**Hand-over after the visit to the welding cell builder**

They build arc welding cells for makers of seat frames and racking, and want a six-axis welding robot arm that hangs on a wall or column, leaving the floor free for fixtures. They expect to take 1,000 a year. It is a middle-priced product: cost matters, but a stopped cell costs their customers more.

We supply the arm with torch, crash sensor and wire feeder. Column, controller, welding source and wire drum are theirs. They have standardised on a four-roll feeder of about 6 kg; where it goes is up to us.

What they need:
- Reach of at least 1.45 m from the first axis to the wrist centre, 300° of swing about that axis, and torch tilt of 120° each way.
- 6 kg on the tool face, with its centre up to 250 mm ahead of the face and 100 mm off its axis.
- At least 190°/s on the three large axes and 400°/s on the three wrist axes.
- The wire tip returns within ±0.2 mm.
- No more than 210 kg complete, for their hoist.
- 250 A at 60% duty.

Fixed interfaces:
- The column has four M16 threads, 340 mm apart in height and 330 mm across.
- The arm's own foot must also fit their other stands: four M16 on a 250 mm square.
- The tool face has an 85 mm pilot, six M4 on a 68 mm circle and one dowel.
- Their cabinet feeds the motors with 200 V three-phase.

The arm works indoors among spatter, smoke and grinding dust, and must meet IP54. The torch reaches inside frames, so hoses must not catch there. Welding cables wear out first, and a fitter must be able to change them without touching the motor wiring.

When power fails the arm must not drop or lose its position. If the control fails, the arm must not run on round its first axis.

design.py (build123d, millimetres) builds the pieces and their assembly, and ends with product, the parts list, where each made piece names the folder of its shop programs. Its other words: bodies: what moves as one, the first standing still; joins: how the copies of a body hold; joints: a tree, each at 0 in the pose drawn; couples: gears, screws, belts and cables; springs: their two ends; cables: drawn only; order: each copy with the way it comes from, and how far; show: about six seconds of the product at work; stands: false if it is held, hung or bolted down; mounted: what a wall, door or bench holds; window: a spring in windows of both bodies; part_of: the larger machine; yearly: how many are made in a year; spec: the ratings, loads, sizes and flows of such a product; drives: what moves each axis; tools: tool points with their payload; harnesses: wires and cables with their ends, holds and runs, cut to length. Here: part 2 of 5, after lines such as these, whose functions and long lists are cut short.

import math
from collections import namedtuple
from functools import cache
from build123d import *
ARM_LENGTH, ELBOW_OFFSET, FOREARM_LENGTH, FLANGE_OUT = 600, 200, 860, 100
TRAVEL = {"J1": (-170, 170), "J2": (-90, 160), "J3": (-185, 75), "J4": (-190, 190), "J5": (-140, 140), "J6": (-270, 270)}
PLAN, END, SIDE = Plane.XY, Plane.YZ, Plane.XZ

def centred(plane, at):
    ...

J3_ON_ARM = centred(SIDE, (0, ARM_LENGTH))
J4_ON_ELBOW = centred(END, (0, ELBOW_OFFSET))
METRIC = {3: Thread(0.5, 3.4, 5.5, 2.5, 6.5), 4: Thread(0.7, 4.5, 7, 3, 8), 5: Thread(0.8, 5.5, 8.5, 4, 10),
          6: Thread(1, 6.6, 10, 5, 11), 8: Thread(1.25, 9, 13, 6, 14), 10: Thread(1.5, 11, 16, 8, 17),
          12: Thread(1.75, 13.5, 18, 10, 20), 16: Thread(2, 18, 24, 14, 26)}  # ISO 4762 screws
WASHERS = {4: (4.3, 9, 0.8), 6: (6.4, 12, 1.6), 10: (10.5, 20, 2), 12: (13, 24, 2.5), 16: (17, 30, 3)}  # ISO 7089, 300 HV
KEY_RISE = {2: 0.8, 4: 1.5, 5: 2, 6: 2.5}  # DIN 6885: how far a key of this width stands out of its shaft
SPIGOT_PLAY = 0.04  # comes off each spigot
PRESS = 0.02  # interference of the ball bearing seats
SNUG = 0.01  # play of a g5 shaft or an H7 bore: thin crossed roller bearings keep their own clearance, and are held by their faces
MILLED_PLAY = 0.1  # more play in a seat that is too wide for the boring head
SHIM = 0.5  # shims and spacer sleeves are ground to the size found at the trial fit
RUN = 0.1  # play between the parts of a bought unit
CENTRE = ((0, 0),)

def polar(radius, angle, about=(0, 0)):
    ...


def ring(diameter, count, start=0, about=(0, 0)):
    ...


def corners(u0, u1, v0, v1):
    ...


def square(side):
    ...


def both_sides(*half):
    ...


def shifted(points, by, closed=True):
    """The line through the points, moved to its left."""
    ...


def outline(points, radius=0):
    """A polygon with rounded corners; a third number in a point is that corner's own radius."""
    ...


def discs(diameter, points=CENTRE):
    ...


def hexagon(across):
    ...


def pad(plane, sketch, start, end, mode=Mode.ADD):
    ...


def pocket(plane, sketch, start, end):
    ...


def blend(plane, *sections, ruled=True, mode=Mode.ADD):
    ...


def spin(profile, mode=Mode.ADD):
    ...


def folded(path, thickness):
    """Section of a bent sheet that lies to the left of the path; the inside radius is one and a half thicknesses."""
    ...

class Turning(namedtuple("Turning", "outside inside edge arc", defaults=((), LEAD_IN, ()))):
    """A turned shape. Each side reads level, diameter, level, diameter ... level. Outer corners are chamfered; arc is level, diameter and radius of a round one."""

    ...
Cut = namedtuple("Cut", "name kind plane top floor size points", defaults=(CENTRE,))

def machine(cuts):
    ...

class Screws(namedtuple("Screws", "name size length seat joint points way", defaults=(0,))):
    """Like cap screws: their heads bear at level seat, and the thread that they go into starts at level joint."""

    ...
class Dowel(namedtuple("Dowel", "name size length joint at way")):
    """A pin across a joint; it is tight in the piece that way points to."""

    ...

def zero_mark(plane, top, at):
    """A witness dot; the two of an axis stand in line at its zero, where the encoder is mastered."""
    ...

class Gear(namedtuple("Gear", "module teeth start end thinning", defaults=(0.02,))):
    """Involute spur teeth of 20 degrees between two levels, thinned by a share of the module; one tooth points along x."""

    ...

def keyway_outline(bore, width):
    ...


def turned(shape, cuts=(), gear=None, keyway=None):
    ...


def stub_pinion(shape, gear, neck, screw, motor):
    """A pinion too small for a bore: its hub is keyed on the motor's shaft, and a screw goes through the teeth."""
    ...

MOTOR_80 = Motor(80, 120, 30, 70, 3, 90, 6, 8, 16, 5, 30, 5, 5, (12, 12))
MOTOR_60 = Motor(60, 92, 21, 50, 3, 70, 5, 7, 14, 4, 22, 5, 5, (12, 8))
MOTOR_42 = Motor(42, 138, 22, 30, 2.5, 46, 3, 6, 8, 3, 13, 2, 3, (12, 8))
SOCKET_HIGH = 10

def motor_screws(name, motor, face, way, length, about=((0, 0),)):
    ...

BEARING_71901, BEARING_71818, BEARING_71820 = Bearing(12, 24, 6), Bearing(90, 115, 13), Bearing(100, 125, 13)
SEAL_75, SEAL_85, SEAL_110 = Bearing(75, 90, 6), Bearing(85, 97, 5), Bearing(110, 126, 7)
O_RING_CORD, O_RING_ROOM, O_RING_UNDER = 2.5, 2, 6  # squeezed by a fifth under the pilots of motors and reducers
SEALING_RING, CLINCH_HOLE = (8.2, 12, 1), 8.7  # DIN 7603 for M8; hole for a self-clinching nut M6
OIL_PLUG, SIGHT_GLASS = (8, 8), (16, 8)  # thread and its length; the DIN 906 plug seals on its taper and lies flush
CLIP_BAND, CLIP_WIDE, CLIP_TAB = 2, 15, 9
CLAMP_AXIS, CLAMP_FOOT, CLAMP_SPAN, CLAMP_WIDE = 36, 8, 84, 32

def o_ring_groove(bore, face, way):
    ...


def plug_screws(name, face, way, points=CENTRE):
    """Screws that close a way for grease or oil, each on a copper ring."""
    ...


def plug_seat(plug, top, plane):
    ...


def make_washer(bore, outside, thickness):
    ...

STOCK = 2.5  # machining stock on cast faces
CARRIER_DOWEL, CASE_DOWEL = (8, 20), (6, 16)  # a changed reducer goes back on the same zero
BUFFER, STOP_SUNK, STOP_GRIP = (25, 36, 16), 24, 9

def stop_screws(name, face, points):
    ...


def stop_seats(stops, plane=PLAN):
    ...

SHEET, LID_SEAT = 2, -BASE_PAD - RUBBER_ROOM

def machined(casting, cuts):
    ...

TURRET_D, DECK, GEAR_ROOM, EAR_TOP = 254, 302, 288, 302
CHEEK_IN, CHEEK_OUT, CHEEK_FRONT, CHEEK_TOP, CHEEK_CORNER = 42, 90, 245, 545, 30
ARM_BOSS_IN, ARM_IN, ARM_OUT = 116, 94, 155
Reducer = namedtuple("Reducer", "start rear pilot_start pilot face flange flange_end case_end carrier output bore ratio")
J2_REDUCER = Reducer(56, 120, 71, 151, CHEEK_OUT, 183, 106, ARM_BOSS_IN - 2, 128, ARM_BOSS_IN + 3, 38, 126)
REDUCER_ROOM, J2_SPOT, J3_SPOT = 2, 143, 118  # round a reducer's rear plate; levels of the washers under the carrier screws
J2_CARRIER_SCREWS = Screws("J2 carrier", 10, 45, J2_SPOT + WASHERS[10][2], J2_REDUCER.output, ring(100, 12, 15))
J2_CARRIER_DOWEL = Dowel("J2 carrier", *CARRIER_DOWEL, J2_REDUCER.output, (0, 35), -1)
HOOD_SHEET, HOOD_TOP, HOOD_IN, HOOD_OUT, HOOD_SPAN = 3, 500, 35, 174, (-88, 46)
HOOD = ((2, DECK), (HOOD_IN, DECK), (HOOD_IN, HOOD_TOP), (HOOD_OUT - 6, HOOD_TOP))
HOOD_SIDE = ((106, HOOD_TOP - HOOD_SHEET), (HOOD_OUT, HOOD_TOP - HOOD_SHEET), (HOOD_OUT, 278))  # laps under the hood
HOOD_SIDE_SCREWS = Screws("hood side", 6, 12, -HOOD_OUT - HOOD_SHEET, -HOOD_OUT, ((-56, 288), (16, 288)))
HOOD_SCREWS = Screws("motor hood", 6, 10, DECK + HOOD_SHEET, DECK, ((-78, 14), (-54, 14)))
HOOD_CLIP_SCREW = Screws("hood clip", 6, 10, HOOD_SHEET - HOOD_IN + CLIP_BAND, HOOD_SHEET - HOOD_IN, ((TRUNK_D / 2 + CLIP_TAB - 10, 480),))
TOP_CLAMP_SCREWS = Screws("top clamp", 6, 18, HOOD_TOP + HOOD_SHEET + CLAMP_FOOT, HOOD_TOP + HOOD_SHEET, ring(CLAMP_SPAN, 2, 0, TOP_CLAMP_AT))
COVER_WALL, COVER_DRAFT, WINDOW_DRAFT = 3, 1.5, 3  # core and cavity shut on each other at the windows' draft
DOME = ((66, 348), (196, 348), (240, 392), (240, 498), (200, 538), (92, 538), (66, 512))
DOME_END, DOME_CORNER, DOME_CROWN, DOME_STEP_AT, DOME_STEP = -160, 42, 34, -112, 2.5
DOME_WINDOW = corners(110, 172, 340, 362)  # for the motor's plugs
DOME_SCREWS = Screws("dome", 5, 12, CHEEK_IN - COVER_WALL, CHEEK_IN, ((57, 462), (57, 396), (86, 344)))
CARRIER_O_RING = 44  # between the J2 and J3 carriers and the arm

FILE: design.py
def make_motor_hood():
    with BuildPart() as hood:
        pad(END, folded(HOOD, HOOD_SHEET), *HOOD_SPAN)
        pocket(SIDE, outline(corners(-44, HOOD_SPAN[1] + 10, DECK - 10, DECK + 16), 3), 0, -HOOD_IN)
        pocket(SIDE, discs(CLINCH_HOLE, HOOD_CLIP_SCREW.points), HOOD_CLIP_SCREW.joint, -HOOD_IN)
        machine([HOOD_SCREWS.holes(), TOP_CLAMP_SCREWS._replace(joint=HOOD_TOP).holes()])
    return hood.part


def make_hood_side():
    with BuildPart() as side:
        pad(END, folded(HOOD_SIDE, HOOD_SHEET), *HOOD_SPAN)
        pocket(PLAN, discs(CLINCH_HOLE, TOP_CLAMP_SCREWS.points), HOOD_TOP, HOOD_TOP - HOOD_SHEET)
        machine([HOOD_SIDE_SCREWS.holes(SIDE)])
    return side.part


# A moulded cover is its skin and ears, less its room, windows and screw holes.
Cover = namedtuple("Cover", "skin room windows holes rim")


def moulded(cover):
    with BuildPart() as part:
        add(cover.skin)
        add([cover.room, *cover.windows, *cover.holes], mode=Mode.SUBTRACT)
    return part.part


def cup(points, corner, crown, rim, end, wall=0, ears=None):
    """A drafted body with a rounded crown that stands on SIDE; with a wall, the room inside it."""
    lean = (rim - end - wall) * math.tan(math.radians(COVER_DRAFT))
    with BuildPart() as body:
        extrude(SIDE.offset(rim) * outline(shifted(points, wall), corner - wall), amount=rim - end - wall, dir=-SIDE.z_dir, taper=COVER_DRAFT)
        fillet(body.faces().sort_by(Axis.Y)[-1].edges(), min(crown, corner - lean - 1) - wall)
        if ears:
            pad(SIDE, discs(22, ears.points), ears.seat, rim)
    return body.part


def cover_holes(screws):
    with BuildPart() as pins:
        pad(SIDE, discs(METRIC[screws.size].clearance, screws.points), screws.seat, screws.joint)
    return pins.solids()


def cover_window(points, rim, end):
    with BuildPart() as window:
        blend(SIDE, (rim, outline(shifted(points, (end - rim) * math.tan(math.radians(WINDOW_DRAFT))))), (end, outline(points)))
    return window.part


def shoulder_dome():
    body, nose = (DOME, DOME_CORNER, 10, CHEEK_IN, DOME_STEP_AT), (shifted(DOME, DOME_STEP), DOME_CORNER - DOME_STEP, DOME_CROWN, CHEEK_IN, DOME_END)
    return Cover(cup(*body, ears=DOME_SCREWS) + cup(*nose), cup(*body, COVER_WALL) + cup(*nose, COVER_WALL), [cover_window(DOME_WINDOW, CHEEK_IN, -142)],
                 cover_holes(DOME_SCREWS), CHEEK_IN)


def make_shoulder_dome():
    return moulded(shoulder_dome())


def reducer_waist(reducer, play):
    return (reducer.carrier + play, reducer.face + 4 + play, reducer.carrier - 12 + play, reducer.flange_end - play, reducer.carrier + play)


def make_reducer_case(reducer, screws, dowel):
    outside = (reducer.pilot_start, reducer.pilot - SPIGOT_PLAY, reducer.face, reducer.flange, reducer.flange_end, reducer.pilot, reducer.case_end)
    cuts = [screws.holes(), dowel.hole(), zero_mark(END, -reducer.flange / 2, (0, reducer.flange_end - 4))]
    return turned(Turning(outside, (reducer.pilot_start, *reducer_waist(reducer, RUN), reducer.case_end)), cuts)


def make_reducer_carrier(reducer, screws, dowel):
    outside = (reducer.start, reducer.rear, reducer.pilot_start + 2, *reducer_waist(reducer, -SPIGOT_PLAY), reducer.output)
    inside = (reducer.start, reducer.bore, reducer.face - 1, reducer.bore / 2 + 2, reducer.output)
    with BuildPart() as carrier:
        add(turned(Turning(outside, inside), [screws.tapped(), dowel.hole()]))
        o_ring_groove(CARRIER_O_RING, reducer.output, -1)
    return carrier.part


def make_input_gear(shape, motor):
    with BuildPart() as gear:
        spin(shape.profile())
        pocket(PLAN, keyway_outline(motor.shaft, motor.key), shape.inside[0], shape.inside[2])
    return gear.part


# ---------------------------------------------------------------- upper arm
ARM_BOSS_D, J2_FACE_D, ARM_HEAD_D, ARM_WALL, ARM_CORNER, LUG_ROOT = 172, 160, 140, 8, 14, 7
# On a wall the arm's root takes the largest sideways moment: it is solid, and runs out of the full width of the J2 boss without a notch
ARM_ROWS = ((0, -86, 86, 117, 6), (50, -87, 73, 117, 6), (100, -82, 52, 113, 9), (150, -76, 39, 103, 12), (200, -73, 32, 95),
            (250, -72, 28, 94), (300, -72, 25, 94), (350, -73, 22, 94), (400, -74, 20, 94), (450, -74, 19, 94), (500, -73, 20, 94), (550, -70, 30, 96),
            (600, -62, 56, 98))  # along the arm, rear, front, inner side; at the root also the inner corners' radius
ARM_ROOM, ROOM_OUT = ((160, -58, 20, 113), (210, -60, 20, 104), (260, -60, 16, 103), (350, -62, 11, 102), (430, -63, 8, 102), (500, -62, 9, 102)), 145
ARM_PADS = tuple((-58, z) for z in (203, 249, 381, 427))  # tapped bosses for the user's hoses
CORE_HOLES, CORE_HOLE_D, CORE_RIM = ((-26, 368), (-26, 470)), 30, 18  # the wall is this thick round each hole
J2_LUG, J3_LUG = corners(-12, 12, 99, 121), corners(-12, 12, ARM_LENGTH - 100, ARM_LENGTH - 71)
WEB_IN, WEB_OUT, J3_LUG_TOP = 30, 68, 74
J3_REDUCER = Reducer(42, 76, 52, 108, WEB_OUT, 135, 84, ARM_IN - 2, 96, ARM_IN + 10, 30, 126)
J3_CARRIER_SCREWS = Screws("J3 carrier", 10, 35, J3_SPOT + WASHERS[10][2], J3_REDUCER.output, ring(72, 9, 90)[1:])
J3_CARRIER_DOWEL = Dowel("J3 carrier", *CARRIER_DOWEL, J3_REDUCER.output, (0, 36), -1)
ARM_CLIP_SCREWS = Screws("arm clip", 6, 12, ARM_OUT + CLIP_BAND, ARM_OUT, ((0, 215), (-22, 400)))
BRACKET_SHEET, BRACKET_UNDER, BRACKET_SPAN, SIDE_CLAMP_AT = 5, 225, (238, 302), (-140, 270)  # holds the conduit's moving end
BRACKET = ((-14, -ARM_OUT), (-64, -ARM_OUT), (-64, -BRACKET_UNDER), (SIDE_CLAMP_AT[0] - 52, -BRACKET_UNDER))
BRACKET_SCREWS = Screws("conduit bracket", 6, 16, ARM_OUT + BRACKET_SHEET, ARM_OUT, ring(44, 2, 90, (-36, SIDE_CLAMP_AT[1])))
SIDE_CLAMP_SCREWS = Screws("side clamp", 6, 16, BRACKET_UNDER + BRACKET_SHEET + CLAMP_FOOT, BRACKET_UNDER + BRACKET_SHEET, ring(CLAMP_SPAN, 2, 0, SIDE_CLAMP_AT))
ARM_EARTH_SCREW = Screws("arm earth", 6, 10, ARM_OUT - 0.5, ARM_OUT - 0.5, ((-36, 335),), -1)  # on a bare spot face
J2_RECESS, J3_RECESS = J2_SPOT + STOCK, J3_SPOT + STOCK  # the cast floors round the spot faces
J2_VENT, J3_VENT = (plug_screws(f"{axis} carrier outlet", spot, -1) for axis, spot in (("J2", J2_SPOT), ("J3", J3_SPOT)))
ARM_JIG_CUTS = (
    J2_VENT.tapped(SIDE, ARM_BOSS_IN - STOCK)._replace(top=J2_RECESS), J3_VENT.tapped(J3_ON_ARM, ARM_IN - STOCK)._replace(top=J3_RECESS),
    Cut("tooling holes", "drill", SIDE, ARM_IN - 3, ARM_OUT, 5, ARM_PADS[::3]), Cut("hose pad threads", "tap", SIDE, ARM_IN - 3, ARM_IN + 15, 6, ARM_PADS),
    *(kit.tapped(SIDE, ARM_OUT - 12) for kit in (ARM_CLIP_SCREWS, BRACKET_SCREWS)),
    zero_mark(END, -ARM_BOSS_D / 2, (-ARM_BOSS_IN - 7, 0)), zero_mark(END, -ARM_HEAD_D / 2, (-ARM_IN - 7, ARM_LENGTH)),
)
ARM_CUTS = (
    Cut("J2 spot faces", "spot", SIDE, J2_RECESS + 3, J2_SPOT, 22, J2_CARRIER_SCREWS.points + J2_VENT.points),
    Cut("J3 spot faces", "spot", J3_ON_ARM, J3_RECESS, J3_SPOT, 22, J3_CARRIER_SCREWS.points + J3_VENT.points),
    Cut("earth spot face", "spot", SIDE, ARM_OUT + 0.5, ARM_EARTH_SCREW.seat, 20, ARM_EARTH_SCREW.points), ARM_EARTH_SCREW.tapped(SIDE, ARM_OUT - 12),
    J2_CARRIER_SCREWS.holes(SIDE, floor=ARM_BOSS_IN), J3_CARRIER_SCREWS.holes(J3_ON_ARM, floor=ARM_IN),
    Cut("stop lug", "pocket", SIDE, J3_LUG_TOP - 4, J3_LUG_TOP, 11, shifted(J3_LUG, -6)),
    Cut("J2 face", "spot", SIDE, ARM_BOSS_IN - STOCK, ARM_BOSS_IN, J2_FACE_D),
    Cut("J2 carrier seat", "seat", SIDE, ARM_BOSS_IN, J2_REDUCER.output, J2_REDUCER.carrier + MILLED_PLAY), J2_CARRIER_DOWEL.slot(SIDE),
    Cut("J3 face", "spot", J3_ON_ARM, ARM_IN - 2 * STOCK, ARM_IN, ARM_HEAD_D + 1),
    Cut("J3 carrier seat", "seat", J3_ON_ARM, ARM_IN, J3_REDUCER.output, J3_REDUCER.carrier), J3_CARRIER_DOWEL.slot(J3_ON_ARM),
)


def arm_section(rear, front, near, corner=ARM_CORNER):
    return outline(((rear, -ARM_OUT), (front, -ARM_OUT), (front, -near, corner), (rear, -near, corner)), ARM_CORNER)


@cache
def arm_casting():
    outer = ARM_OUT + 1
    with BuildPart() as core:
        blend(PLAN, *((z, outline(corners(rear, front, -ROOM_OUT, -near), 8)) for z, rear, front, near in ARM_ROOM), ruled=False)
        fillet(core.faces().sort_by(Axis.Z)[0].edges(), 7)
        for at in CORE_HOLES:
            blend(SIDE, (ARM_OUT - CORE_RIM, discs(CORE_HOLE_D + 16, [at])), (ARM_OUT - ARM_WALL, discs(CORE_HOLE_D + 36, [at])), mode=Mode.SUBTRACT)
    with BuildPart() as arm:
        blend(PLAN, *((z, arm_section(*sizes)) for z, *sizes in ARM_ROWS), ruled=False)
        revolve(arm_section(*ARM_ROWS[0][1:]) & outline(corners(0, ARM_BOSS_D, -2 * ARM_OUT, 0)), axis=Axis.Y, revolution_arc=180)
        for lug, top in ((J2_LUG, ARM_IN + 2), (J3_LUG, J3_LUG_TOP - STOCK)):
            pad(SIDE, outline(lug, 6), top, ARM_BOSS_IN + 8)
            fillet(arm.edges(Select.NEW), LUG_ROOT)
        blend(SIDE, (ARM_BOSS_IN - STOCK, discs(J2_FACE_D - 16)), (ARM_BOSS_IN + 2, discs(J2_FACE_D)))
        boss = ((0, ARM_IN - STOCK), (ARM_HEAD_D / 2, ARM_IN - STOCK, 6), (ARM_HEAD_D / 2, outer, ARM_CORNER), (0, outer))
        revolve(J3_ON_ARM.location * (Plane.XZ * outline(boss)), axis=Axis(J3_ON_ARM.origin, J3_ON_ARM.z_dir))
        pad(SIDE, discs(20, ARM_PADS), ARM_IN - 3, ARM_IN + 16)
        add(core.part, mode=Mode.SUBTRACT)
        pocket(SIDE, discs(CORE_HOLE_D, CORE_HOLES), ARM_OUT - CORE_RIM - 1, outer)
        recess = ((0, J2_RECESS), (63, J2_RECESS, 6), (66, ARM_OUT + 10), (0, ARM_OUT + 10))
        revolve(SIDE.location * (Plane.XZ * outline(recess)), axis=Axis.Y, mode=Mode.SUBTRACT)
        pocket(J3_ON_ARM, discs(98), J3_RECESS, outer)
    return arm.part


def make_upper_arm():
    return machined(arm_casting(), ARM_JIG_CUTS + ARM_CUTS)


def make_conduit_bracket():
    with BuildPart() as bracket:
        pad(PLAN, folded(BRACKET, BRACKET_SHEET), *BRACKET_SPAN)
        machine([BRACKET_SCREWS.holes(SIDE), SIDE_CLAMP_SCREWS.tapped(SIDE, BRACKET_UNDER)])
    return bracket.part


# ---------------------------------------------------------------- elbow, J3 and J4
CASE_REAR, CASE_FRONT, GEAR_FLOOR, J4_MOTOR_FACE, BARREL_FRONT, GEAR_CASE_CORNER = -35, 17, 5, 15, 175, 12
GEAR_CASE = ((-90, 156), (-48, 108), (-12, 100), (8, 76), (50, 54), (120, 54), (120, 115), (108, 160), (98, 242), (47, 298), (-47, 298), (-90, 248))
BARREL = ((CASE_FRONT - 1, ((-88, 160), (-46, 110), (36, 122), (76, 164), (76, 258), (45, 296), (-45, 296), (-88, 246))),
          (BARREL_FRONT, ((-74, 165), (-33, 121), (33, 121), (74, 164), (74, 235), (32, 280), (-32, 280), (-74, 235))))
BARREL_CHIN = ((-66, 160), (-62, 104), (16, 80), (44, 100), (44, 150))
ELBOW_WEB = ((-30, 30), (34, -60), (90, -14), (110, 12), (110, 110), (140, 160), (-30, 160))
J4_WHEEL, J4_SCISSOR, J4_PINION = Gear(1, 160, -9, 3), Gear(1, 160, -15, -9), Gear(1, 17, -20, 3)
J4_FIRST_WHEEL, J4_FIRST_PINION = Gear(0.8, 112, -32, -20), Gear(0.8, 17, 35, 48)
COUNTER_ANGLE, J4_MOTOR_ANGLE = -60, -40
COUNTER_AT = polar(J4_WHEEL.radius + J4_PINION.radius, COUNTER_ANGLE, (0, ELBOW_OFFSET))
J4_MOTOR_AT = polar(J4_FIRST_WHEEL.radius + J4_FIRST_PINION.radius, J4_MOTOR_ANGLE, COUNTER_AT)
COUNTER_PLANE, J4_MOTOR_PLANE = centred(END, COUNTER_AT), centred(END, J4_MOTOR_AT)
GEAR_COVER_REAR, FRONT_BEARING, FOREARM_START, SPINDLE_BORE, SPINDLE_SPIGOT = -47, 159, 195, 68, 76
FRONT_BEARING_END = FRONT_BEARING + BEARING_71820.width
SPINDLE_SHOULDER, SPINDLE_SHIM = GEAR_FLOOR - SHIM, (BEARING_71818.bore + 0.2, 98, SHIM)  # the shim sets the bearings' preload
SPINDLE = Turning((GEAR_COVER_REAR - 1, SEAL_75.bore, SPINDLE_SHOULDER, BEARING_71818.bore + PRESS, FRONT_BEARING - 2, BEARING_71820.bore + PRESS,
                   FRONT_BEARING_END, SEAL_110.bore, FOREARM_START, SPINDLE_SPIGOT - SPIGOT_PLAY, 199),
                  (GEAR_COVER_REAR - 1, SPINDLE_BORE, 199), 0.7, (GEAR_COVER_REAR - 1, SPINDLE_BORE, 2.5))
# The scissor gear turns freely on the spindle gear's hub. Six springs of 78 N press the two against opposite flanks of the
# pinion with 31 N m, more than the wrist's allowed moment, so this mesh has no play
SCISSOR_HUB, SCISSOR_WEB, RETAINER_D = 98, -12, 110
SPINDLE_GEAR = Turning((SCISSOR_WEB - RUN, SCISSOR_HUB - SPIGOT_PLAY, J4_WHEEL.start, J4_WHEEL.tip, J4_WHEEL.end, SPINDLE_SHIM[1], SPINDLE_SHOULDER),
                       (SCISSOR_WEB - RUN, SEAL_75.bore + SPIGOT_PLAY, SPINDLE_SHOULDER))
SCISSOR_GEAR = Turning((J4_SCISSOR.start, J4_SCISSOR.tip, J4_SCISSOR.end), (J4_SCISSOR.start, RETAINER_D + 2, SCISSOR_WEB, SCISSOR_HUB, J4_SCISSOR.end))
SCISSOR_SPRING = {"wire": 1.4, "outer": 8, "active_coils": 7, "free_length": 20, "fitted_length": 16}
SPRING_RADIUS, SPRING_ANGLES, SPRING_END, SPRING_ROOM = 66, range(0, 360, 60), SCISSOR_SPRING["fitted_length"] / 2, 4.2
SCISSOR_TURN = math.degrees((J4_WHEEL.backlash + J4_PINION.backlash) / J4_WHEEL.radius)


def spring_pockets(way):
    """Half of each spring's room: the spring bears on one end of it, and is 1 mm clear of the other."""
    room = corners(SPRING_RADIUS - 6.2, SPRING_RADIUS + 6.2, -SPRING_END - (way < 0), SPRING_END + (way > 0))
    return [Cut("spring pocket", "pocket", PLAN.rotated((0, 0, angle)), J4_WHEEL.start, J4_WHEEL.start + way * SPRING_ROOM, 2.1, room) for angle in SPRING_ANGLES]


def setting_holes(far):
    """Pins in these hold the teeth of the two gears in line while the countershaft goes in."""
    return Cut("setting holes", "drill", PLAN, J4_WHEEL.start, far, 5, ring(2 * SPRING_RADIUS, 3, 30))


SPACER, COUNTER_KEY = (12.1, 16, J4_FIRST_WHEEL.start - CASE_REAR), (4, 10)
JOURNAL, SMALL_SEAT = BEARING_71901.bore + 0.012, BEARING_71901.outside + SNUG  # m5 and H7: the bearings are pressed on at the bench, and slide into their seats
COUNTERSHAFT = Turning((CASE_REAR - 6, JOURNAL, J4_PINION.start, J4_PINION.tip, J4_PINION.end, 14, GEAR_FLOOR, JOURNAL, GEAR_FLOOR + 6), edge=0.3)
COUNTER_WHEEL = Turning((J4_FIRST_WHEEL.start, J4_FIRST_WHEEL.tip, J4_FIRST_WHEEL.end), (J4_FIRST_WHEEL.start, 11.99, J4_FIRST_WHEEL.end), 0.3)
COUNTER_KEY_START, COUNTER_KEY_FLOOR = J4_FIRST_WHEEL.start + 1, 6 + KEY_RISE[4] - 4
COUNTER_KEYSEAT = Cut("keyseat", "slot", END, 6.5, COUNTER_KEY_FLOOR, COUNTER_KEY[0], ((0, COUNTER_KEY_START), (0, COUNTER_KEY_START + COUNTER_KEY[1])))
J4_MOTOR_PINION = Turning((MOTOR_60.shoulder, 24, 27, J4_FIRST_PINION.tip, J4_FIRST_PINION.end),
                          (MOTOR_60.shoulder, MOTOR_60.shaft, MOTOR_60.shaft_end + 2, 0, J4_FIRST_PINION.end), 0.3)
J4_PINION_NECK = (J4_MOTOR_PINION.outside[2], 11, J4_FIRST_PINION.start)  # run-out for the hob
J4_PINION_SCREW = Screws("J4 pinion", 5, 35, J4_FIRST_PINION.end, MOTOR_60.shaft_end, CENTRE)
J4_RING_FRONT = 187
J4_SEAL_RING = Turning((FRONT_BEARING_END, BEARING_71820.outside - PRESS - SPIGOT_PLAY, BARREL_FRONT, 148, J4_RING_FRONT),
                       (FRONT_BEARING_END, 117, J4_RING_FRONT - SEAL_110.width, SEAL_110.outside, J4_RING_FRONT))
J4_RING_SCREWS = Screws("J4 seal ring", 4, 16, J4_RING_FRONT - 4.5, BARREL_FRONT, ring(137, 8, 22.5))
SPINDLE_GEAR_SCREWS = Screws("spindle gear", 4, 25, SPINDLE_GEAR.outside[0] - SHEET, SPINDLE_SHOULDER, ring(83, 10, 18))
GEAR_COVER_SCREWS = Screws("gear cover", 5, 20, GEAR_COVER_REAR, CASE_REAR,
                           ((-81, 158), (-44, 118), (18, 77), (52, 63), (110, 64), (111, 112), (42, 287), (-42, 287), (-81, 245)))
COVER_DOWELS_AT, COVER_DOWEL = ((-16, 291), (104, 136)), (6, 16)  # they hold the countershaft's rear bearing in line
FEEDER_SHEET, SHELF, SHELF_END, SHELF_SIDES, INSULATOR = 6, 125, -270, (-45, 150), 6
FEEDER_BRACKET_SCREWS = Screws("feeder bracket", 6, 30, GEAR_COVER_REAR - FEEDER_SHEET, CASE_REAR, ((96, 162), (93, 200), (87, 238)))
J3_CASE_SCREWS = Screws("J3 case", 6, 30, J3_REDUCER.flange_end, WEB_OUT, ring(122, 12, 15))
J3_CASE_DOWEL = Dowel("J3 case", *CASE_DOWEL, WEB_OUT, (0, 61), 1)
J3_STOPS = stop_screws("J3 stop", WEB_OUT, [polar(87, end - 90 + way * 22) for end, way in zip(TRAVEL["J3"], (-1, 1))])
J3_MOTOR_SCREWS = motor_screws("J3 motor", MOTOR_80, WEB_IN, 1, 20)
GASKET = 0.5
J4_MOTOR_SCREWS = motor_screws("J4 motor", MOTOR_60, J4_MOTOR_FACE, -1, 16, [J4_MOTOR_AT])._replace(joint=J4_MOTOR_FACE - GASKET)
SCREW_BOSS_D, SCREW_BOSS_TOP, SCREW_BOSS_AT = 12, -2, J4_MOTOR_SCREWS.points[1]  # closes the thread behind the counter wheel off from the oil
J3_INPUT = Turning((MOTOR_80.shoulder, 27, 36, 16, 60), (MOTOR_80.shoulder, MOTOR_80.shaft, 31, METRIC[5].clearance, 60))
J3_INPUT_SCREW = Screws("J3 input", 5, 40, 60, MOTOR_80.shaft_end, CENTRE)
J3_COVER, J3_COVER_END, J3_COVER_WINDOW = corners(-56, 48, -47.5, 47.5), -133, corners(-62, -46, -12, 12)
J3_COVER_SCREWS = Screws("J3 cover", 5, 12, WEB_IN - COVER_WALL, WEB_IN, ((0, -56.5), (57, 30)))
J4_COVER_RIM, J4_COVER_POST = -76, 55
J4_COVER_END = J4_COVER_RIM - J4_COVER_POST - COVER_WALL
J4_COVER = (((18, 57), (64, 42), (150, 40), (170, 68), (154, 138), (96, 206), (18, 228)),
            ((20, 61), (66, 45), (116, 44), (130, 68), (112, 140), (78, 188), (20, 197)))  # at its rim and at its crown
J4_COVER_WINDOWS = ((corners(8, 40, 46, 124), -118), (corners(76, 132, 30, 56), -98))  # for the motor's flange and plugs
J4_COVER_SCREWS = Screws("J4 cover", 5, 12, J4_COVER_END, J4_COVER_END + COVER_WALL, ((34, 178), (68, 174)))
J4_RIM_SCREWS = Screws("J4 cover rim", 5, 12, J4_COVER_RIM - COVER_WALL, J4_COVER_RIM, ((100, 180), (145, 109)))  # each at the foot of a scoop
SCOOP_WIDE, SCOOP_LONG, RIM_POST = 14, 40, 35
RIM_THREADS = [Screws("cover rim", 5, 10, face - 1, face, (at,)) for face, at in zip((J4_COVER_RIM, J4_COVER_RIM + RIM_POST), J4_RIM_SCREWS.points)]
J4_POST_THREADS = Screws("cover post", 5, 9, J4_COVER_RIM - 1, J4_COVER_RIM, J4_COVER_SCREWS.points)
# Gear room and barrel share their oil by two ways past the rear bearing. The cover has a plug at the top, to fill and vent, and one at the sump
J4_PLUG = plug_screws("J4 oil", GEAR_COVER_REAR, 1, ((0, 277), (J4_MOTOR_AT[0], 70)))
J4_OIL_WAYS = Cut("oil ways", "drill", END, GEAR_FLOOR, 36, 6, ((-30, 142), (-8, 270)))
GLASS_PORT = Cut("sight glass thread", "fine tap", SIDE, J4_COVER_RIM + 3, -50, SIGHT_GLASS[0], ((44, 235),))
J3_PLUG = plug_screws("J3 grease", 2 - ARM_HEAD_D / 2, 1, ((-45, 0),))
TRAY_WEB, TRAY_LIP, TRAY_HALF, TRAY_SPAN, TRAY_SLANT = 108, 150, 30, (-118, 72), -30

TRAY = Plane(END.location * Pos(0, 6) * Rot(0, 0, TRAY_SLANT))  # its x runs down the tray
TRAY_WINDOW = corners(-26, 54, -18, 18)
TRAY_SCREWS = Screws("tray", 5, 12, TRAY_WEB + SHEET, TRAY_WEB, ((-66, 18), (-64, -12)))
TRAY_CLIP_SCREW = Screws("tray clip", 6, 12, TRAY_WEB + SHEET + CLIP_BAND, TRAY_WEB, ((-106, 9),))
TOOL_SOCKET_THREAD, TOOL_SOCKET_AT = 20, 133
J4_SEATS = (Cut("rear bearing seat", "seat", J4_ON_ELBOW, GEAR_FLOOR, GEAR_FLOOR + BEARING_71818.width, BEARING_71818.outside - PRESS),
            Cut("front bearing seat", "seat", J4_ON_ELBOW, BARREL_FRONT, FRONT_BEARING, BEARING_71820.outside - PRESS))
ELBOW_CUTS = (
    Cut("cover face", "pocket", END, CASE_REAR - STOCK, CASE_REAR, 12, corners(-96, 126, 92, 304)),
    Cut("cover face at the motor", "pocket", END, CASE_REAR - STOCK, CASE_REAR, 12, corners(-8, 126, 48, 108)),
    Cut("spindle gear room", "bore", J4_ON_ELBOW, CASE_REAR, GEAR_FLOOR, J4_WHEEL.tip + 6),
    Cut("counter wheel room", "bore", COUNTER_PLANE, CASE_REAR, J4_FIRST_WHEEL.end + 3, 96),
    Cut("counter pinion room", "bore", COUNTER_PLANE, J4_FIRST_WHEEL.end + 3, GEAR_FLOOR, BEARING_71901.outside + 2),
    Cut("dowel holes", "ream", END, CASE_REAR, CASE_REAR + 10, COVER_DOWEL[0], COVER_DOWELS_AT),
    plug_seat(J3_PLUG, -ARM_HEAD_D / 2, END), J3_PLUG.tapped(END), Cut("J3 grease way", "drill", END, J3_PLUG.joint, -36, 6.8, J3_PLUG.points),
    Cut("J4 motor seat", "seat", J4_MOTOR_PLANE, CASE_REAR, CASE_FRONT, MOTOR_60.pilot),
    Cut("countershaft seat", "seat", COUNTER_PLANE, GEAR_FLOOR, GEAR_FLOOR + BEARING_71901.width, SMALL_SEAT),
    Cut("countershaft relief", "bore", COUNTER_PLANE, GEAR_FLOOR + BEARING_71901.width, GEAR_FLOOR + BEARING_71901.width + 1, 20.5),
    GEAR_COVER_SCREWS.tapped(END), FEEDER_BRACKET_SCREWS.tapped(END), J4_OIL_WAYS,
    Cut("front face", "face", J4_ON_ELBOW, BARREL_FRONT + STOCK, BARREL_FRONT, 0, square(166)),
    J4_RING_SCREWS.tapped(J4_ON_ELBOW),
    Cut("tray seat", "pocket", END, TRAY_WEB + 2, TRAY_WEB, 11, corners(-82, -18, -2, 86)), TRAY_SCREWS.tapped(TRAY),
    Cut("J3 case face", "spot", SIDE, WEB_OUT + STOCK, WEB_OUT, 186),
    Cut("buffer faces", "spot", SIDE, WEB_OUT + STOCK, WEB_OUT, BUFFER[1] + 2, J3_STOPS.points),
    Cut("J3 case seat", "seat", SIDE, WEB_OUT, J3_REDUCER.pilot_start - O_RING_ROOM, J3_REDUCER.pilot),
    Cut("J3 reducer room", "bore", SIDE, J3_REDUCER.pilot_start - O_RING_ROOM, J3_REDUCER.start - REDUCER_ROOM, J3_REDUCER.rear + 2 * REDUCER_ROOM),
    J3_CASE_SCREWS.tapped(SIDE), J3_CASE_DOWEL.slot(SIDE), stop_seats(J3_STOPS, SIDE), J3_STOPS.tapped(SIDE, WEB_IN),
    Cut("J3 motor face", "deep spot", SIDE, WEB_IN - STOCK, WEB_IN, 50, square(50) + ring(50, 4)),
    Cut("J3 motor seat", "seat", SIDE, WEB_IN, WEB_IN + MOTOR_80.pilot_high + O_RING_ROOM, MOTOR_80.pilot),
    J3_MOTOR_SCREWS.tapped(SIDE), J3_COVER_SCREWS.tapped(SIDE),
    Cut("J4 motor face", "pocket", SIDE, -120, -52, 11, corners(J4_MOTOR_SCREWS.joint, 45, 40, 132)), J4_MOTOR_SCREWS.tapped(END),
    J4_POST_THREADS.tapped(SIDE), Cut("sight glass seat", "spot", SIDE, J4_COVER_RIM, GLASS_PORT.top, 28, GLASS_PORT.points),
    Cut("rim post seat", "spot", SIDE, RIM_THREADS[1].joint - 3, RIM_THREADS[1].joint, 14, RIM_THREADS[1].points),
)
ELBOW_JIG_CUTS = (GLASS_PORT, *(kit.tapped(SIDE) for kit in RIM_THREADS), Cut("equipment thread", "tap", SIDE, -43, -31, 8, ((158, 118),)),
                  Cut("equipment thread", "tap", PLAN, 284, 277, 6, ((150, 16),)))


@cache
def elbow_casting():
    with BuildPart() as elbow:
        pad(END, outline(GEAR_CASE, GEAR_CASE_CORNER), CASE_REAR - STOCK, CASE_FRONT)
        blend(END, *((x + STOCK * (x == BARREL_FRONT), outline(points, 14)) for x, points in BARREL))
        blend(END, (104, outline(BARREL_CHIN, 8)), (168, outline(shifted(BARREL_CHIN, 2), 8)))
        pad(SIDE, outline(ELBOW_WEB, 12), WEB_IN, WEB_OUT + STOCK)
        pad(SIDE, discs(ARM_HEAD_D), WEB_IN, WEB_OUT + STOCK)
        pad(SIDE, outline(square(MOTOR_80.frame + 4), 8), WEB_IN - STOCK, WEB_IN)
        pad(SIDE, discs(14, RIM_THREADS[0].points), J4_COVER_RIM, J4_COVER_RIM + 8)
        pocket(J4_ON_ELBOW, discs(J4_WHEEL.tip), CASE_REAR - STOCK, GEAR_FLOOR - STOCK)
        pocket(COUNTER_PLANE, discs(90), CASE_REAR - STOCK, GEAR_FLOOR - STOCK)
        pad(END, discs(SCREW_BOSS_D, [SCREW_BOSS_AT]), SCREW_BOSS_TOP, GEAR_FLOOR)
        room = ((0, 107), (26, 107), (36, 122), (140, 126), (150, 117), (BARREL_FRONT + 2 * STOCK, 117))
        blend(J4_ON_ELBOW, *((x, discs(d)) for x, d in room), mode=Mode.SUBTRACT)
        blend(END, (34, discs(144, [(-8, 206)])), (140, discs(132, [(-4, 203)])), mode=Mode.SUBTRACT)
        pocket(SIDE, discs(50), WEB_IN, WEB_OUT + STOCK)
    return elbow.part


def make_elbow_housing():
    return machined(elbow_casting(), ELBOW_CUTS + J4_SEATS + ELBOW_JIG_CUTS)


COVER_DOWEL_FLOOR = CASE_REAR - 8
GEAR_COVER_CUTS = (
    Cut("seal seat", "seat", J4_ON_ELBOW, CASE_REAR, CASE_REAR - SEAL_75.width - 1, SEAL_75.outside),
    Cut("spindle passage", "bore", J4_ON_ELBOW, CASE_REAR - SEAL_75.width - 1, GEAR_COVER_REAR, SEAL_75.bore + 2),
    Cut("countershaft seat", "seat", COUNTER_PLANE, CASE_REAR, CASE_REAR - BEARING_71901.width, SMALL_SEAT),
    Cut("countershaft relief", "bore", COUNTER_PLANE, CASE_REAR - BEARING_71901.width, CASE_REAR - BEARING_71901.width - 1, 20.5),
    Cut("pinion screw relief", "bore", J4_MOTOR_PLANE, CASE_REAR, CASE_REAR - 4.5, 11),
    Cut("dowel hole", "ream", END, CASE_REAR, COVER_DOWEL_FLOOR, COVER_DOWEL[0] + 0.02, COVER_DOWELS_AT[1:]),
    Dowel("cover", *COVER_DOWEL, CASE_REAR, COVER_DOWELS_AT[0], 1).slot(END, COVER_DOWELS_AT[1])._replace(floor=COVER_DOWEL_FLOOR),
)
GEAR_COVER_HOLES = (*(kit.holes(END, CASE_REAR, GEAR_COVER_REAR) for kit in (GEAR_COVER_SCREWS, FEEDER_BRACKET_SCREWS)), J4_PLUG.tapped(END, CASE_REAR))


def make_motor_gasket(motor):
    with BuildPart() as gasket:
        pad(PLAN, outline(square(motor.frame), motor.screw) - discs(motor.pilot + 0.2), 0, GASKET)
        machine([motor_screws("flange", motor, 0, 1, 0).holes(floor=GASKET)])
    return gasket.part


def gear_cover_blank():
    with BuildPart() as cover:
        pad(END, outline(GEAR_CASE, GEAR_CASE_CORNER), GEAR_COVER_REAR, CASE_REAR)
    return cover.part


def make_gear_cover():
    return machined(gear_cover_blank(), GEAR_COVER_HOLES + GEAR_COVER_CUTS)


FOREARM_CIRCLE = ring(88, 10, -126)  # the screws lie where a long bit reaches them straight through the forearm's mouth
FOREARM_SCREWS = Screws("forearm", 6, 25, 210, FOREARM_START, FOREARM_CIRCLE[:8])
FOREARM_DOWEL_AT, FOREARM_DOWEL = FOREARM_CIRCLE[8:9], (6, 16)
SPINDLE_CUTS = (SPINDLE_GEAR_SCREWS.tapped(), FOREARM_SCREWS.tapped(), Cut("dowel hole", "ream", PLAN, FOREARM_START, FOREARM_START - 9, 6, FOREARM_DOWEL_AT))


def make_spindle():
    return turned(SPINDLE, SPINDLE_CUTS)


def make_spindle_gear():
    return turned(SPINDLE_GEAR, [SPINDLE_GEAR_SCREWS.holes(), setting_holes(J4_WHEEL.end), *spring_pockets(1)], J4_WHEEL)


def make_scissor_gear():
    return turned(SCISSOR_GEAR, [setting_holes(J4_SCISSOR.start), *spring_pockets(-1)], J4_SCISSOR)


def make_scissor_spring():
    return make_washer(SCISSOR_SPRING["outer"] - 2 * SCISSOR_SPRING["wire"], SCISSOR_SPRING["outer"], SCISSOR_SPRING["fitted_length"])


def make_scissor_retainer():
    with BuildPart() as retainer:
        pad(PLAN, discs(RETAINER_D) - discs(SEAL_75.bore + 0.4), SPINDLE_GEAR_SCREWS.seat, SPINDLE_GEAR.outside[0])
        machine([SPINDLE_GEAR_SCREWS.holes()])
    return retainer.part


def make_countershaft():
    return turned(COUNTERSHAFT, [COUNTER_KEYSEAT], J4_PINION)


def make_counter_wheel():
    return turned(COUNTER_WHEEL, gear=J4_FIRST_WHEEL, keyway=(12, COUNTER_KEY[0]))


def make_j4_pinion():
    return stub_pinion(J4_MOTOR_PINION, J4_FIRST_PINION, J4_PINION_NECK, J4_PINION_SCREW, MOTOR_60)


J4_RING_CUTS = (J4_RING_SCREWS.counterbores(J4_RING_FRONT), J4_RING_SCREWS.holes(), zero_mark(PLAN, J4_RING_FRONT, (68, 0)))


def make_j4_seal_ring():
    return turned(J4_SEAL_RING, J4_RING_CUTS)


def j3_motor_cover():
    form = (J3_COVER, 14, 7, WEB_IN, J3_COVER_END)
    return Cover(cup(*form, ears=J3_COVER_SCREWS), cup(*form, COVER_WALL), [cover_window(J3_COVER_WINDOW, WEB_IN, -118)],
                 cover_holes(J3_COVER_SCREWS), WEB_IN)


def make_j3_motor_cover():
    return moulded(j3_motor_cover())


def j4_motor_cover():
    bodies = []
    for wall in (0, COVER_WALL):
        with BuildPart() as body:
            blend(SIDE, (J4_COVER_RIM, outline(shifted(J4_COVER[0], 1.1 * wall), 9 - wall)),
                  (J4_COVER_END + wall, outline(shifted(J4_COVER[1], 0.8 * wall), 9 - wall)))
            fillet(body.faces().sort_by(Axis.Y)[-1].edges(), 6 - wall)
            for x, z in J4_RIM_SCREWS.points:
                halves = ((J4_RIM_SCREWS.seat + wall, SCOOP_WIDE / 2 + wall), (J4_COVER_END, SCOOP_WIDE / 2 + wall + 2))
                blend(SIDE, *((level, outline(corners(x - h, x + SCOOP_LONG, z - h, z + h), h - 1)) for level, h in halves), mode=Mode.SUBTRACT)
        bodies.append(body.part)
    windows = [cover_window(points, J4_COVER_RIM, end) for points, end in J4_COVER_WINDOWS]
    return Cover(*bodies, windows, cover_holes(J4_COVER_SCREWS) + cover_holes(J4_RIM_SCREWS), J4_COVER_RIM)


def make_j4_motor_cover():
    return moulded(j4_motor_cover())


def make_cable_tray():
    end = TRAY_SPAN[1] + 3 * SHEET
    with BuildPart() as tray:
        pad(END, folded(((-TRAY_HALF, TRAY_LIP), (-TRAY_HALF, TRAY_WEB), (TRAY_HALF, TRAY_WEB), (TRAY_HALF, TRAY_LIP)), SHEET), *TRAY_SPAN)
        pad(SIDE, folded(((0, TRAY_WEB), (end, TRAY_WEB), (end, TRAY_LIP + 4)), SHEET), 8 - TRAY_HALF, TRAY_HALF - 8)
        pocket(PLAN, outline(corners(TRAY_SPAN[0], -14, TRAY_HALF - 6, TRAY_HALF)), TRAY_WEB, TRAY_LIP)
        pad(PLAN, outline(corners(TRAY_SPAN[0], -56, 0, TRAY_HALF + 2), 4), TRAY_WEB, TRAY_WEB + SHEET)
        pocket(PLAN, outline(TRAY_WINDOW, 10), TRAY_WEB, TRAY_WEB + SHEET)
        pocket(END, discs(TOOL_SOCKET_THREAD + 0.4, [(0, TOOL_SOCKET_AT)]), end - SHEET, end)
        machine([TRAY_SCREWS.holes(), TRAY_CLIP_SCREW.holes()])
    return tray.part


def make_hex_nut(size):
    with BuildPart() as nut:
        pad(PLAN, hexagon(METRIC[size].head), 0, 5.2)
        pocket(PLAN, discs(size), 0, 5.2)
    return nut.part


def make_tool_plug():
    with BuildPart() as plug:
        spin(Turning((8, 28, 24, 24, 48, 20, 62), (8, TOOL_SOCKET_THREAD + 2, 22, 0, 62), 1).profile())
        pocket(PLAN, discs(2, ring(29, 16)), 8, 24)  # knurled coupling ring
        pad(END, outline(corners(-19, 19, 36, 76), 14) - outline(corners(-17, 17, 38, 74), 12), -2, 2)  # keeper
    return plug.part


# ---------------------------------------------------------------- wire feeder
FEEDER_UNDER = SHELF + INSULATOR
FEEDER_BUSH = Turning((-10, 8.8, 0, 16, 3), (-10, 6.2, 3), 0)  # keeps the feeder's screws off the earthed bracket
FEEDER_SCREWS = Screws("feeder", 6, 30, SHELF - FEEDER_SHEET - FEEDER_BUSH.outside[-1] - WASHERS[6][2], FEEDER_UNDER, corners(-250, -150, 22, 110))
FEEDER_BUSH_HOLES = FEEDER_SCREWS.holes()._replace(size=9)
FEEDER_PAD, PAD_CORNER, SHELF_WINDOW = corners(SHELF_END, -130, -10, 130), 8, corners(-124, -80, -36, 30)
SHELF_UNDER, CLIP_POST = SHELF - FEEDER_SHEET, 25
SHELF_FRONT, SHELF_TAB, TAB_RELIEF = -63, (44, 118), 8  # the tab carries the whole feeder, and leaves the shelf between two round reliefs
TAB_RELIEFS_AT = ((SHELF_FRONT, SHELF_TAB[0] - TAB_RELIEF), (SHELF_FRONT, SHELF_TAB[1] + TAB_RELIEF))
FEEDER_CLIP_SCREW = Screws("feeder clip", 6, 8, SHELF_UNDER - CLIP_BAND, SHELF_UNDER, ((-190, -28),))
WRIST_CLIP_SCREW = Screws("wrist clip", 6, 12, SHELF_UNDER - CLIP_POST - CLIP_BAND, SHELF_UNDER - CLIP_POST, ((-71, -2),))
SHELF_THREADS = Cut("clip threads", "tap through", PLAN, SHELF_UNDER, SHELF, 6, FEEDER_CLIP_SCREW.points + WRIST_CLIP_SCREW.points)
SKIRT_SCREWS = Screws("skirt", 6, 8, -SHELF_SIDES[1], -SHELF_SIDES[1], ((-95, 80), (-170, 80)), 1)  # they blank two threads for a hose guide
SKIRT_THREADS = SKIRT_SCREWS.tapped(SIDE, FEEDER_SHEET - SHELF_SIDES[1])
FEEDER_FRONT, FEEDER_DRUM, FEEDER_DRUM_AT, FEEDER_DRUM_END = -120, 250, (52, 212), -205
FEEDER_SIDE = ((-190, FEEDER_UNDER), (-190, 290), (-262, 284), (-340, 258), (-372, 226), (-350, 198), (-376, 150), (-340, FEEDER_UNDER))
FEEDER_INLETS, FEEDER_INLET_FACE = ((-28, 108), (2, 108), (28, 108)), -350
TORCH_OUTLET, OUTLET_D, FEEDER_HOOD_SCREWS = -104, 56, ((98, 272), (112, 262), (84, 264), (16, 266), (127, 204), (82, 172))
FEEDER_KNOB = centred(END, (92, 222))
# An insulating tube on the feeder's outlet holds the torch conduit on the J4 axis; the wrist motors' sleeved cables turn round it in grease
GUIDE_TUBE, GUIDE_START, GUIDE_END, COLLAR_FLANGE, COLLAR_END = (33, 36), TORCH_OUTLET + 13, 260, TORCH_OUTLET + 16, TORCH_OUTLET + 30
GUIDE_COLLAR = Turning((TORCH_OUTLET, OUTLET_D, COLLAR_FLANGE, 42, COLLAR_END), (TORCH_OUTLET, GUIDE_TUBE[0], GUIDE_START, GUIDE_TUBE[1] + 0.1, COLLAR_END))
COLLAR_SCREWS = Screws("guide collar", 3, 25, COLLAR_FLANGE, TORCH_OUTLET, ring(49, 4, 45))
KEY_SLOT = Cut("key slot", "pocket", PLAN, TORCH_OUTLET, GUIDE_START - 1, 6.5, corners(-9, 9, -36, 36))  # a key reaches the torch cable's clamp through it
COLLAR_CUTS = (KEY_SLOT, COLLAR_SCREWS.holes(top=TORCH_OUTLET, floor=COLLAR_FLANGE))


def make_guide_collar():
    return turned(GUIDE_COLLAR, COLLAR_CUTS)


def make_guide_tube():
    return make_washer(*GUIDE_TUBE, GUIDE_END - GUIDE_START)


def make_feeder_bracket():
    under, tab = SHELF_UNDER, SHELF_TAB
    with BuildPart() as bracket:
        pad(END, folded(((SHELF_SIDES[1], 64), (SHELF_SIDES[1], SHELF), (SHELF_SIDES[0], SHELF)), FEEDER_SHEET), SHELF_END, SHELF_FRONT)
        pad(SIDE, folded(((-100, under), (GEAR_COVER_REAR, under), (GEAR_COVER_REAR, 250)), FEEDER_SHEET), -tab[0], -tab[1])
        pocket(PLAN, outline(SHELF_WINDOW, 8), under, SHELF)
        pocket(PLAN, discs(2 * TAB_RELIEF, TAB_RELIEFS_AT), under, SHELF)
        machine([FEEDER_BRACKET_SCREWS.holes(END, floor=GEAR_COVER_REAR), FEEDER_BUSH_HOLES, SHELF_THREADS, SKIRT_THREADS])
    return bracket.part


def make_feeder_insulator():
    with BuildPart() as insulator:
        pad(PLAN, outline(FEEDER_PAD, PAD_CORNER), SHELF, FEEDER_UNDER)
        machine([FEEDER_BUSH_HOLES])
    return insulator.part


def make_feeder_bush():
    return turned(FEEDER_BUSH)


def make_wire_feeder():
    with BuildPart() as feeder:
        pad(END, discs(FEEDER_DRUM, [FEEDER_DRUM_AT]), FEEDER_DRUM_END, FEEDER_FRONT)  # hood over the feed rolls
        fillet(feeder.edges().filter_by(GeomType.CIRCLE), 18)
        pocket(PLAN, outline(square(900)), 0, FEEDER_UNDER)
        pad(SIDE, outline(FEEDER_SIDE, 12), 42, -150)
        pocket(END, discs(196, [FEEDER_DRUM_AT]) - discs(184, [FEEDER_DRUM_AT]), FEEDER_FRONT - 4, FEEDER_FRONT)
        pad(END, outline(corners(30, 70, 300, 346), 8), FEEDER_FRONT - 60, FEEDER_FRONT - 24)  # hood catch
        pad(J4_ON_ELBOW, discs(OUTLET_D), FEEDER_FRONT - 5, TORCH_OUTLET)
        pad(FEEDER_KNOB, discs(52), FEEDER_FRONT - 5, FEEDER_FRONT + 30)  # roll pressure knob
        boot = Plane(FEEDER_KNOB.location * Rot(0, 0, 22) * Pos(0, 0, FEEDER_FRONT + 10) * SIDE.location)
        blend(boot, (0, discs(28)), (52, discs(26)), (84, discs(18)))  # angled plug of the feed motor
        pad(END, discs(9, FEEDER_HOOD_SCREWS), FEEDER_FRONT - 5, FEEDER_FRONT + 3)
        pocket(END, discs(4, FEEDER_HOOD_SCREWS), FEEDER_FRONT + 1, FEEDER_FRONT + 3)
        pad(END, outline(corners(135, 150, 170, 252), 5), FEEDER_FRONT - 8, FEEDER_FRONT + 8)  # grip rib
        pad(END, discs(FEEDER_DRUM + 6, [FEEDER_DRUM_AT]) & outline(corners(-90, 190, FEEDER_UNDER + 10, 350)), FEEDER_DRUM_END + 20, FEEDER_DRUM_END + 32)  # hood rim
        pad(centred(END, FEEDER_DRUM_AT).rotated((-48, 0, 0)), outline(corners(-24, 24, 115, 132), 3), FEEDER_FRONT - 34, FEEDER_FRONT - 20)  # latch
        pad(SIDE, discs(30, [(-280, 240), (-300, 170)]), -150, -158)
        pad(END, outline(corners(-42, 44, 90, 150), 6), FEEDER_INLET_FACE - 22, FEEDER_INLET_FACE)
        pad(END, discs(18, FEEDER_INLETS), FEEDER_INLET_FACE, FEEDER_INLET_FACE + SOCKET_HIGH)
        pocket(END, discs(12, FEEDER_INLETS), FEEDER_INLET_FACE + SOCKET_HIGH - 1.5, FEEDER_INLET_FACE + SOCKET_HIGH)
        machine([FEEDER_SCREWS.tapped(), COLLAR_SCREWS.tapped(J4_ON_ELBOW)])
    return feeder.part


# ---------------------------------------------------------------- forearm
TUBE_WALL, FOREARM_END, BAY_FACE, BAY_FLOOR, WRIST_CORNER = 5, 700, 38, 45, 7
TUBE_ROWS = ((FOREARM_START - STOCK, 114), (385, 114), (393, 122), (FOREARM_END + STOCK, 122))
MOUTH = ((556, 70), (572, -2, 70), (664, STOCK - BAY_FACE, 90), (720, STOCK - BAY_FACE), (720, 70))  # seen from above
WRIST_JOINT = both_sides((-110, -38), (-86, -62), (-BAY_FACE, -62))
BAY_WAIST, BAY_END = both_sides((-102, -38), (-88, -56), (-22, -56)), both_sides(*WRIST_JOINT[:2], (-22, -62))
BAY_ROWS = ((395, both_sides((-56, -8), (-48, -22), (-30, -22))), (480, BAY_WAIST), (650, BAY_WAIST), (680, BAY_END), (FOREARM_END + STOCK, BAY_END))
BAY_ROOM = both_sides((-95, -39), (-87, -47), (-BAY_FLOOR, -47))
BAY_LEDGE, BAY_WINDOW = 590, corners(600, 682, -34, 34)
BAY_PLATE = both_sides((520, -34), (575, -34), (600, -47), (698, -47))  # its tongue keeps the torch cable off the motors' plugs
BAY_PLATE_SCREWS = Screws("bay plate", 4, 8, BAY_FACE - SHEET, BAY_FACE, corners(612, 680, -40.5, 40.5))
TIE_BRIDGE = (419, -56)
EQUIPMENT_PAD, EQUIPMENT_PAD_TOP = ((404, -30, 14), (444, -30), (444, 0), (404, 0, 14)), -62
BEAM_START, BEAM_FLANGE = 712, 722
WRIST_SCREWS = Screws("wrist", 6, 35, BEAM_FLANGE, FOREARM_END, corners(-78, -45, -56, 56))
WRIST_SEATS = [corners(-105, -30, *span) for span in ((-70, -48), (48, 70))]  # milled under the heads of the wrist screws
WRIST_DOWELS_AT, WRIST_DOWEL = ((-62, -55), (-62, 55)), (5, 24)
FOREARM_CUTS = (
    Cut("spindle face", "face", END, FOREARM_START - STOCK, FOREARM_START, 0, square(120)),
    Cut("spindle seat", "seat", END, FOREARM_START, FOREARM_SCREWS.seat + STOCK + 0.5, SPINDLE_SPIGOT),
    Cut("screw seat", "back face", END, FOREARM_SCREWS.seat, FOREARM_SCREWS.seat + 2 * STOCK, 101),
    FOREARM_SCREWS.holes(END, FOREARM_START, FOREARM_SCREWS.seat), Cut("dowel hole", "ream", END, FOREARM_START, FOREARM_START + 9, 6.02, FOREARM_DOWEL_AT),
    Cut("wrist face", "face", END, FOREARM_END + STOCK, FOREARM_END, 0, corners(-114, -30, -66, 66)),
    WRIST_SCREWS.tapped(END), Cut("wrist dowel holes", "ream", END, FOREARM_END, FOREARM_END - 8, 5.02, WRIST_DOWELS_AT),
    Cut("plate seat", "pocket", SIDE, 10, BAY_FACE, 7, corners(BAY_LEDGE - 8, 716, -48, 48)), BAY_PLATE_SCREWS.tapped(SIDE, BAY_FLOOR),
    Cut("equipment thread", "tap through", SIDE, EQUIPMENT_PAD_TOP, -52, 6, ((424, -15),)), zero_mark(SIDE, -TUBE_ROWS[0][1] / 2, (FOREARM_START + 5, 0)),
)


@cache
def forearm_casting():
    with BuildPart() as passage:
        blend(END, *((max(x, FOREARM_SCREWS.seat + STOCK), discs(d - 2 * TUBE_WALL)) for x, d in TUBE_ROWS))
        pocket(SIDE, outline(corners(BAY_LEDGE, 720, -70, 70)), BAY_FACE - 2, 70)
    with BuildPart() as forearm:
        blend(END, *((x, discs(d)) for x, d in TUBE_ROWS))
        blend(END, *((x, outline(points, WRIST_CORNER)) for x, points in BAY_ROWS))
        pad(SIDE, outline(EQUIPMENT_PAD, 6), -50, EQUIPMENT_PAD_TOP)
        add(passage.part, mode=Mode.SUBTRACT)
        pocket(PLAN, outline(MOUTH), -70, 70)
        wide = both_sides(*BAY_ROOM[:2], (-20, -47))
        blend(END, (402, outline(both_sides((-54, -6), (-46, -18), (-20, -18)), 4)), (484, outline(wide, 4)), (BAY_LEDGE - 1, outline(wide, 4)),
              mode=Mode.SUBTRACT)
        pocket(END, outline(BAY_ROOM, 4), BAY_LEDGE - 1, FOREARM_END + STOCK)
        pocket(SIDE, outline(BAY_WINDOW, 8), BAY_FACE - 4, BAY_FLOOR + 1)
        pad(END, discs(6, [(TIE_BRIDGE[1], 0)]), TIE_BRIDGE[0] - 18, TIE_BRIDGE[0] + 12)
        pad(PLAN, discs(8, [(TIE_BRIDGE[0] + 12, TIE_BRIDGE[1])]), -36, 36)
    return forearm.part


def make_forearm():
    return machined(forearm_casting(), FOREARM_CUTS)


def make_bay_plate():
    with BuildPart() as plate:
        pad(SIDE, outline(BAY_PLATE, 7), BAY_FACE - SHEET, BAY_FACE)
        machine([BAY_PLATE_SCREWS.holes(SIDE)])
    return plate.part


# ---------------------------------------------------------------- wrist beam and J5
WRIST_PINION, WRIST_WHEEL = Gear(0.5, 17, 24, 32, 0.05), Gear(0.5, 60, 724.5, 731.5, 0.05)  # 0.05 mm of backlash on fixed centres
HYPOID_OFFSET, WRIST_MOTOR_HALF, HYPOID_FLANK, HYPOID_PLAY = 17, 22, 25, 0.01


class Hypoid(namedtuple("Hypoid", "teeth starts module head level start end side")):
    """A pinion with spiral teeth from start to end, and its face ring; the pinion passes the J5 axis at that level and on that side."""

    @property
    def ratio(self):
        return self.teeth / self.starts

    @property
    def pitch(self):
        return math.pi * self.module

    @property
    def lead(self):
        return self.starts * self.pitch

    @property
    def pitch_radius(self):
        return self.head / 2 - 0.8 * self.module

    @property
    def ring_top(self):
        return round(self.level - self.pitch_radius + 0.8 * self.module, 1)

    def half_tooth(self, radius):
        return self.pitch / 4 + (self.pitch_radius - radius) * math.tan(math.radians(HYPOID_FLANK))

    def ring_flank(self, radius, level, way):
        """The furthest point that the pinion's tooth reaches on this circle of the turning ring."""
        below, angles = self.level - level, []
        chord = math.sqrt(max((self.pitch_radius + self.module) ** 2 - below ** 2, self.module * self.head / 5))
        for aside in (chord * k / 20 for k in range(-20, 21)):
            angle = math.pi - math.asin(min((self.side * HYPOID_OFFSET + aside) / radius, 1))
            flank = self.start - self.side * (math.atan2(aside, below) * self.lead / math.tau + way * (self.half_tooth(math.hypot(below, aside)) + HYPOID_PLAY))
            angles.append(angle + self.side * (FOREARM_LENGTH + radius * math.cos(angle) - flank) / (self.module * self.teeth / 2))
        return polar(radius, math.degrees(way * max(way * angle for angle in angles)))


# Lead angles of 11 and 16 degrees: at a friction of 0.1 the J5 mesh still passes 73% of the work, and neither locks itself
J5_HYPOID, J6_HYPOID = Hypoid(47, 2, 1, 12, 86, 818.5, 832.5, -1), Hypoid(35, 2, 1.3, 11, 88, 832, 849, 1)
WRIST_MOTOR_ANGLE = math.degrees(math.asin((WRIST_MOTOR_HALF - HYPOID_OFFSET) / (WRIST_PINION.radius + WRIST_WHEEL.radius)))
PINIONS_AT = tuple((-pair.level, pair.side * HYPOID_OFFSET) for pair in (J5_HYPOID, J6_HYPOID))
WRIST_MOTORS_AT = tuple(polar(WRIST_PINION.radius + WRIST_WHEEL.radius, side * WRIST_MOTOR_ANGLE, at) for at, side in zip(PINIONS_AT, (-1, 1)))
WRIST_MOTOR_SCREWS = motor_screws("wrist motor", MOTOR_42, FOREARM_END, 1, 12, WRIST_MOTORS_AT)
WRIST_BORE, WHEEL_HUB = MOTOR_42.shaft + SNUG, 717.5

WRIST_PINION_BLANK = Turning((MOTOR_42.shoulder, 13, 17, WRIST_PINION.tip, WRIST_PINION.end),
                             (MOTOR_42.shoulder, WRIST_BORE, MOTOR_42.shaft_end + 2, 0, WRIST_PINION.end), 0.3)
WRIST_PINION_NECK = (WRIST_PINION_BLANK.outside[2], 7, WRIST_PINION.start)  # run-out for the hob
WRIST_WHEEL_BLANK = Turning((WHEEL_HUB, 15, WRIST_WHEEL.start, WRIST_WHEEL.tip, WRIST_WHEEL.end), (WHEEL_HUB, WRIST_BORE, WRIST_WHEEL.end), 0.3)
END_WASHER, RING_WASHER, CROSS_SPACER = (3.2, 12, 1.5), (4.3, 15, 2), (12.1, 16, 2)  # the spacer sets the cross shaft's preload
# Each ring gear and each mitre gear stands on a shim that sets its depth in the mesh; the backlash is gauged with all screws at full torque.
J5_RING_SHIM, J6_RING_SHIM, CROSS_SHIM, BEVEL_SHIM = (50.1, 58, SHIM), (12.1, 17, SHIM), (12.1, 16, SHIM), (80.1, 84, SHIM)
WRIST_PINION_SCREW = Screws("wrist pinion", 3, 25, WRIST_PINION.end, MOTOR_42.shaft_end, CENTRE)
WRIST_WHEEL_SCREW = Screws("wrist wheel", 3, 8, WHEEL_HUB - END_WASHER[2], WHEEL_HUB + 0.2, CENTRE)
# Each hypoid pinion has a needle bearing just behind its teeth, and a matched pair, back to back, at its tail. The pair is pressed on at the
# bench and slides into the beam, so the pinion comes out again when its ring needs another shim.
LONG_SPACER, NEEDLE_AT = (10.1, 15, 10), 800
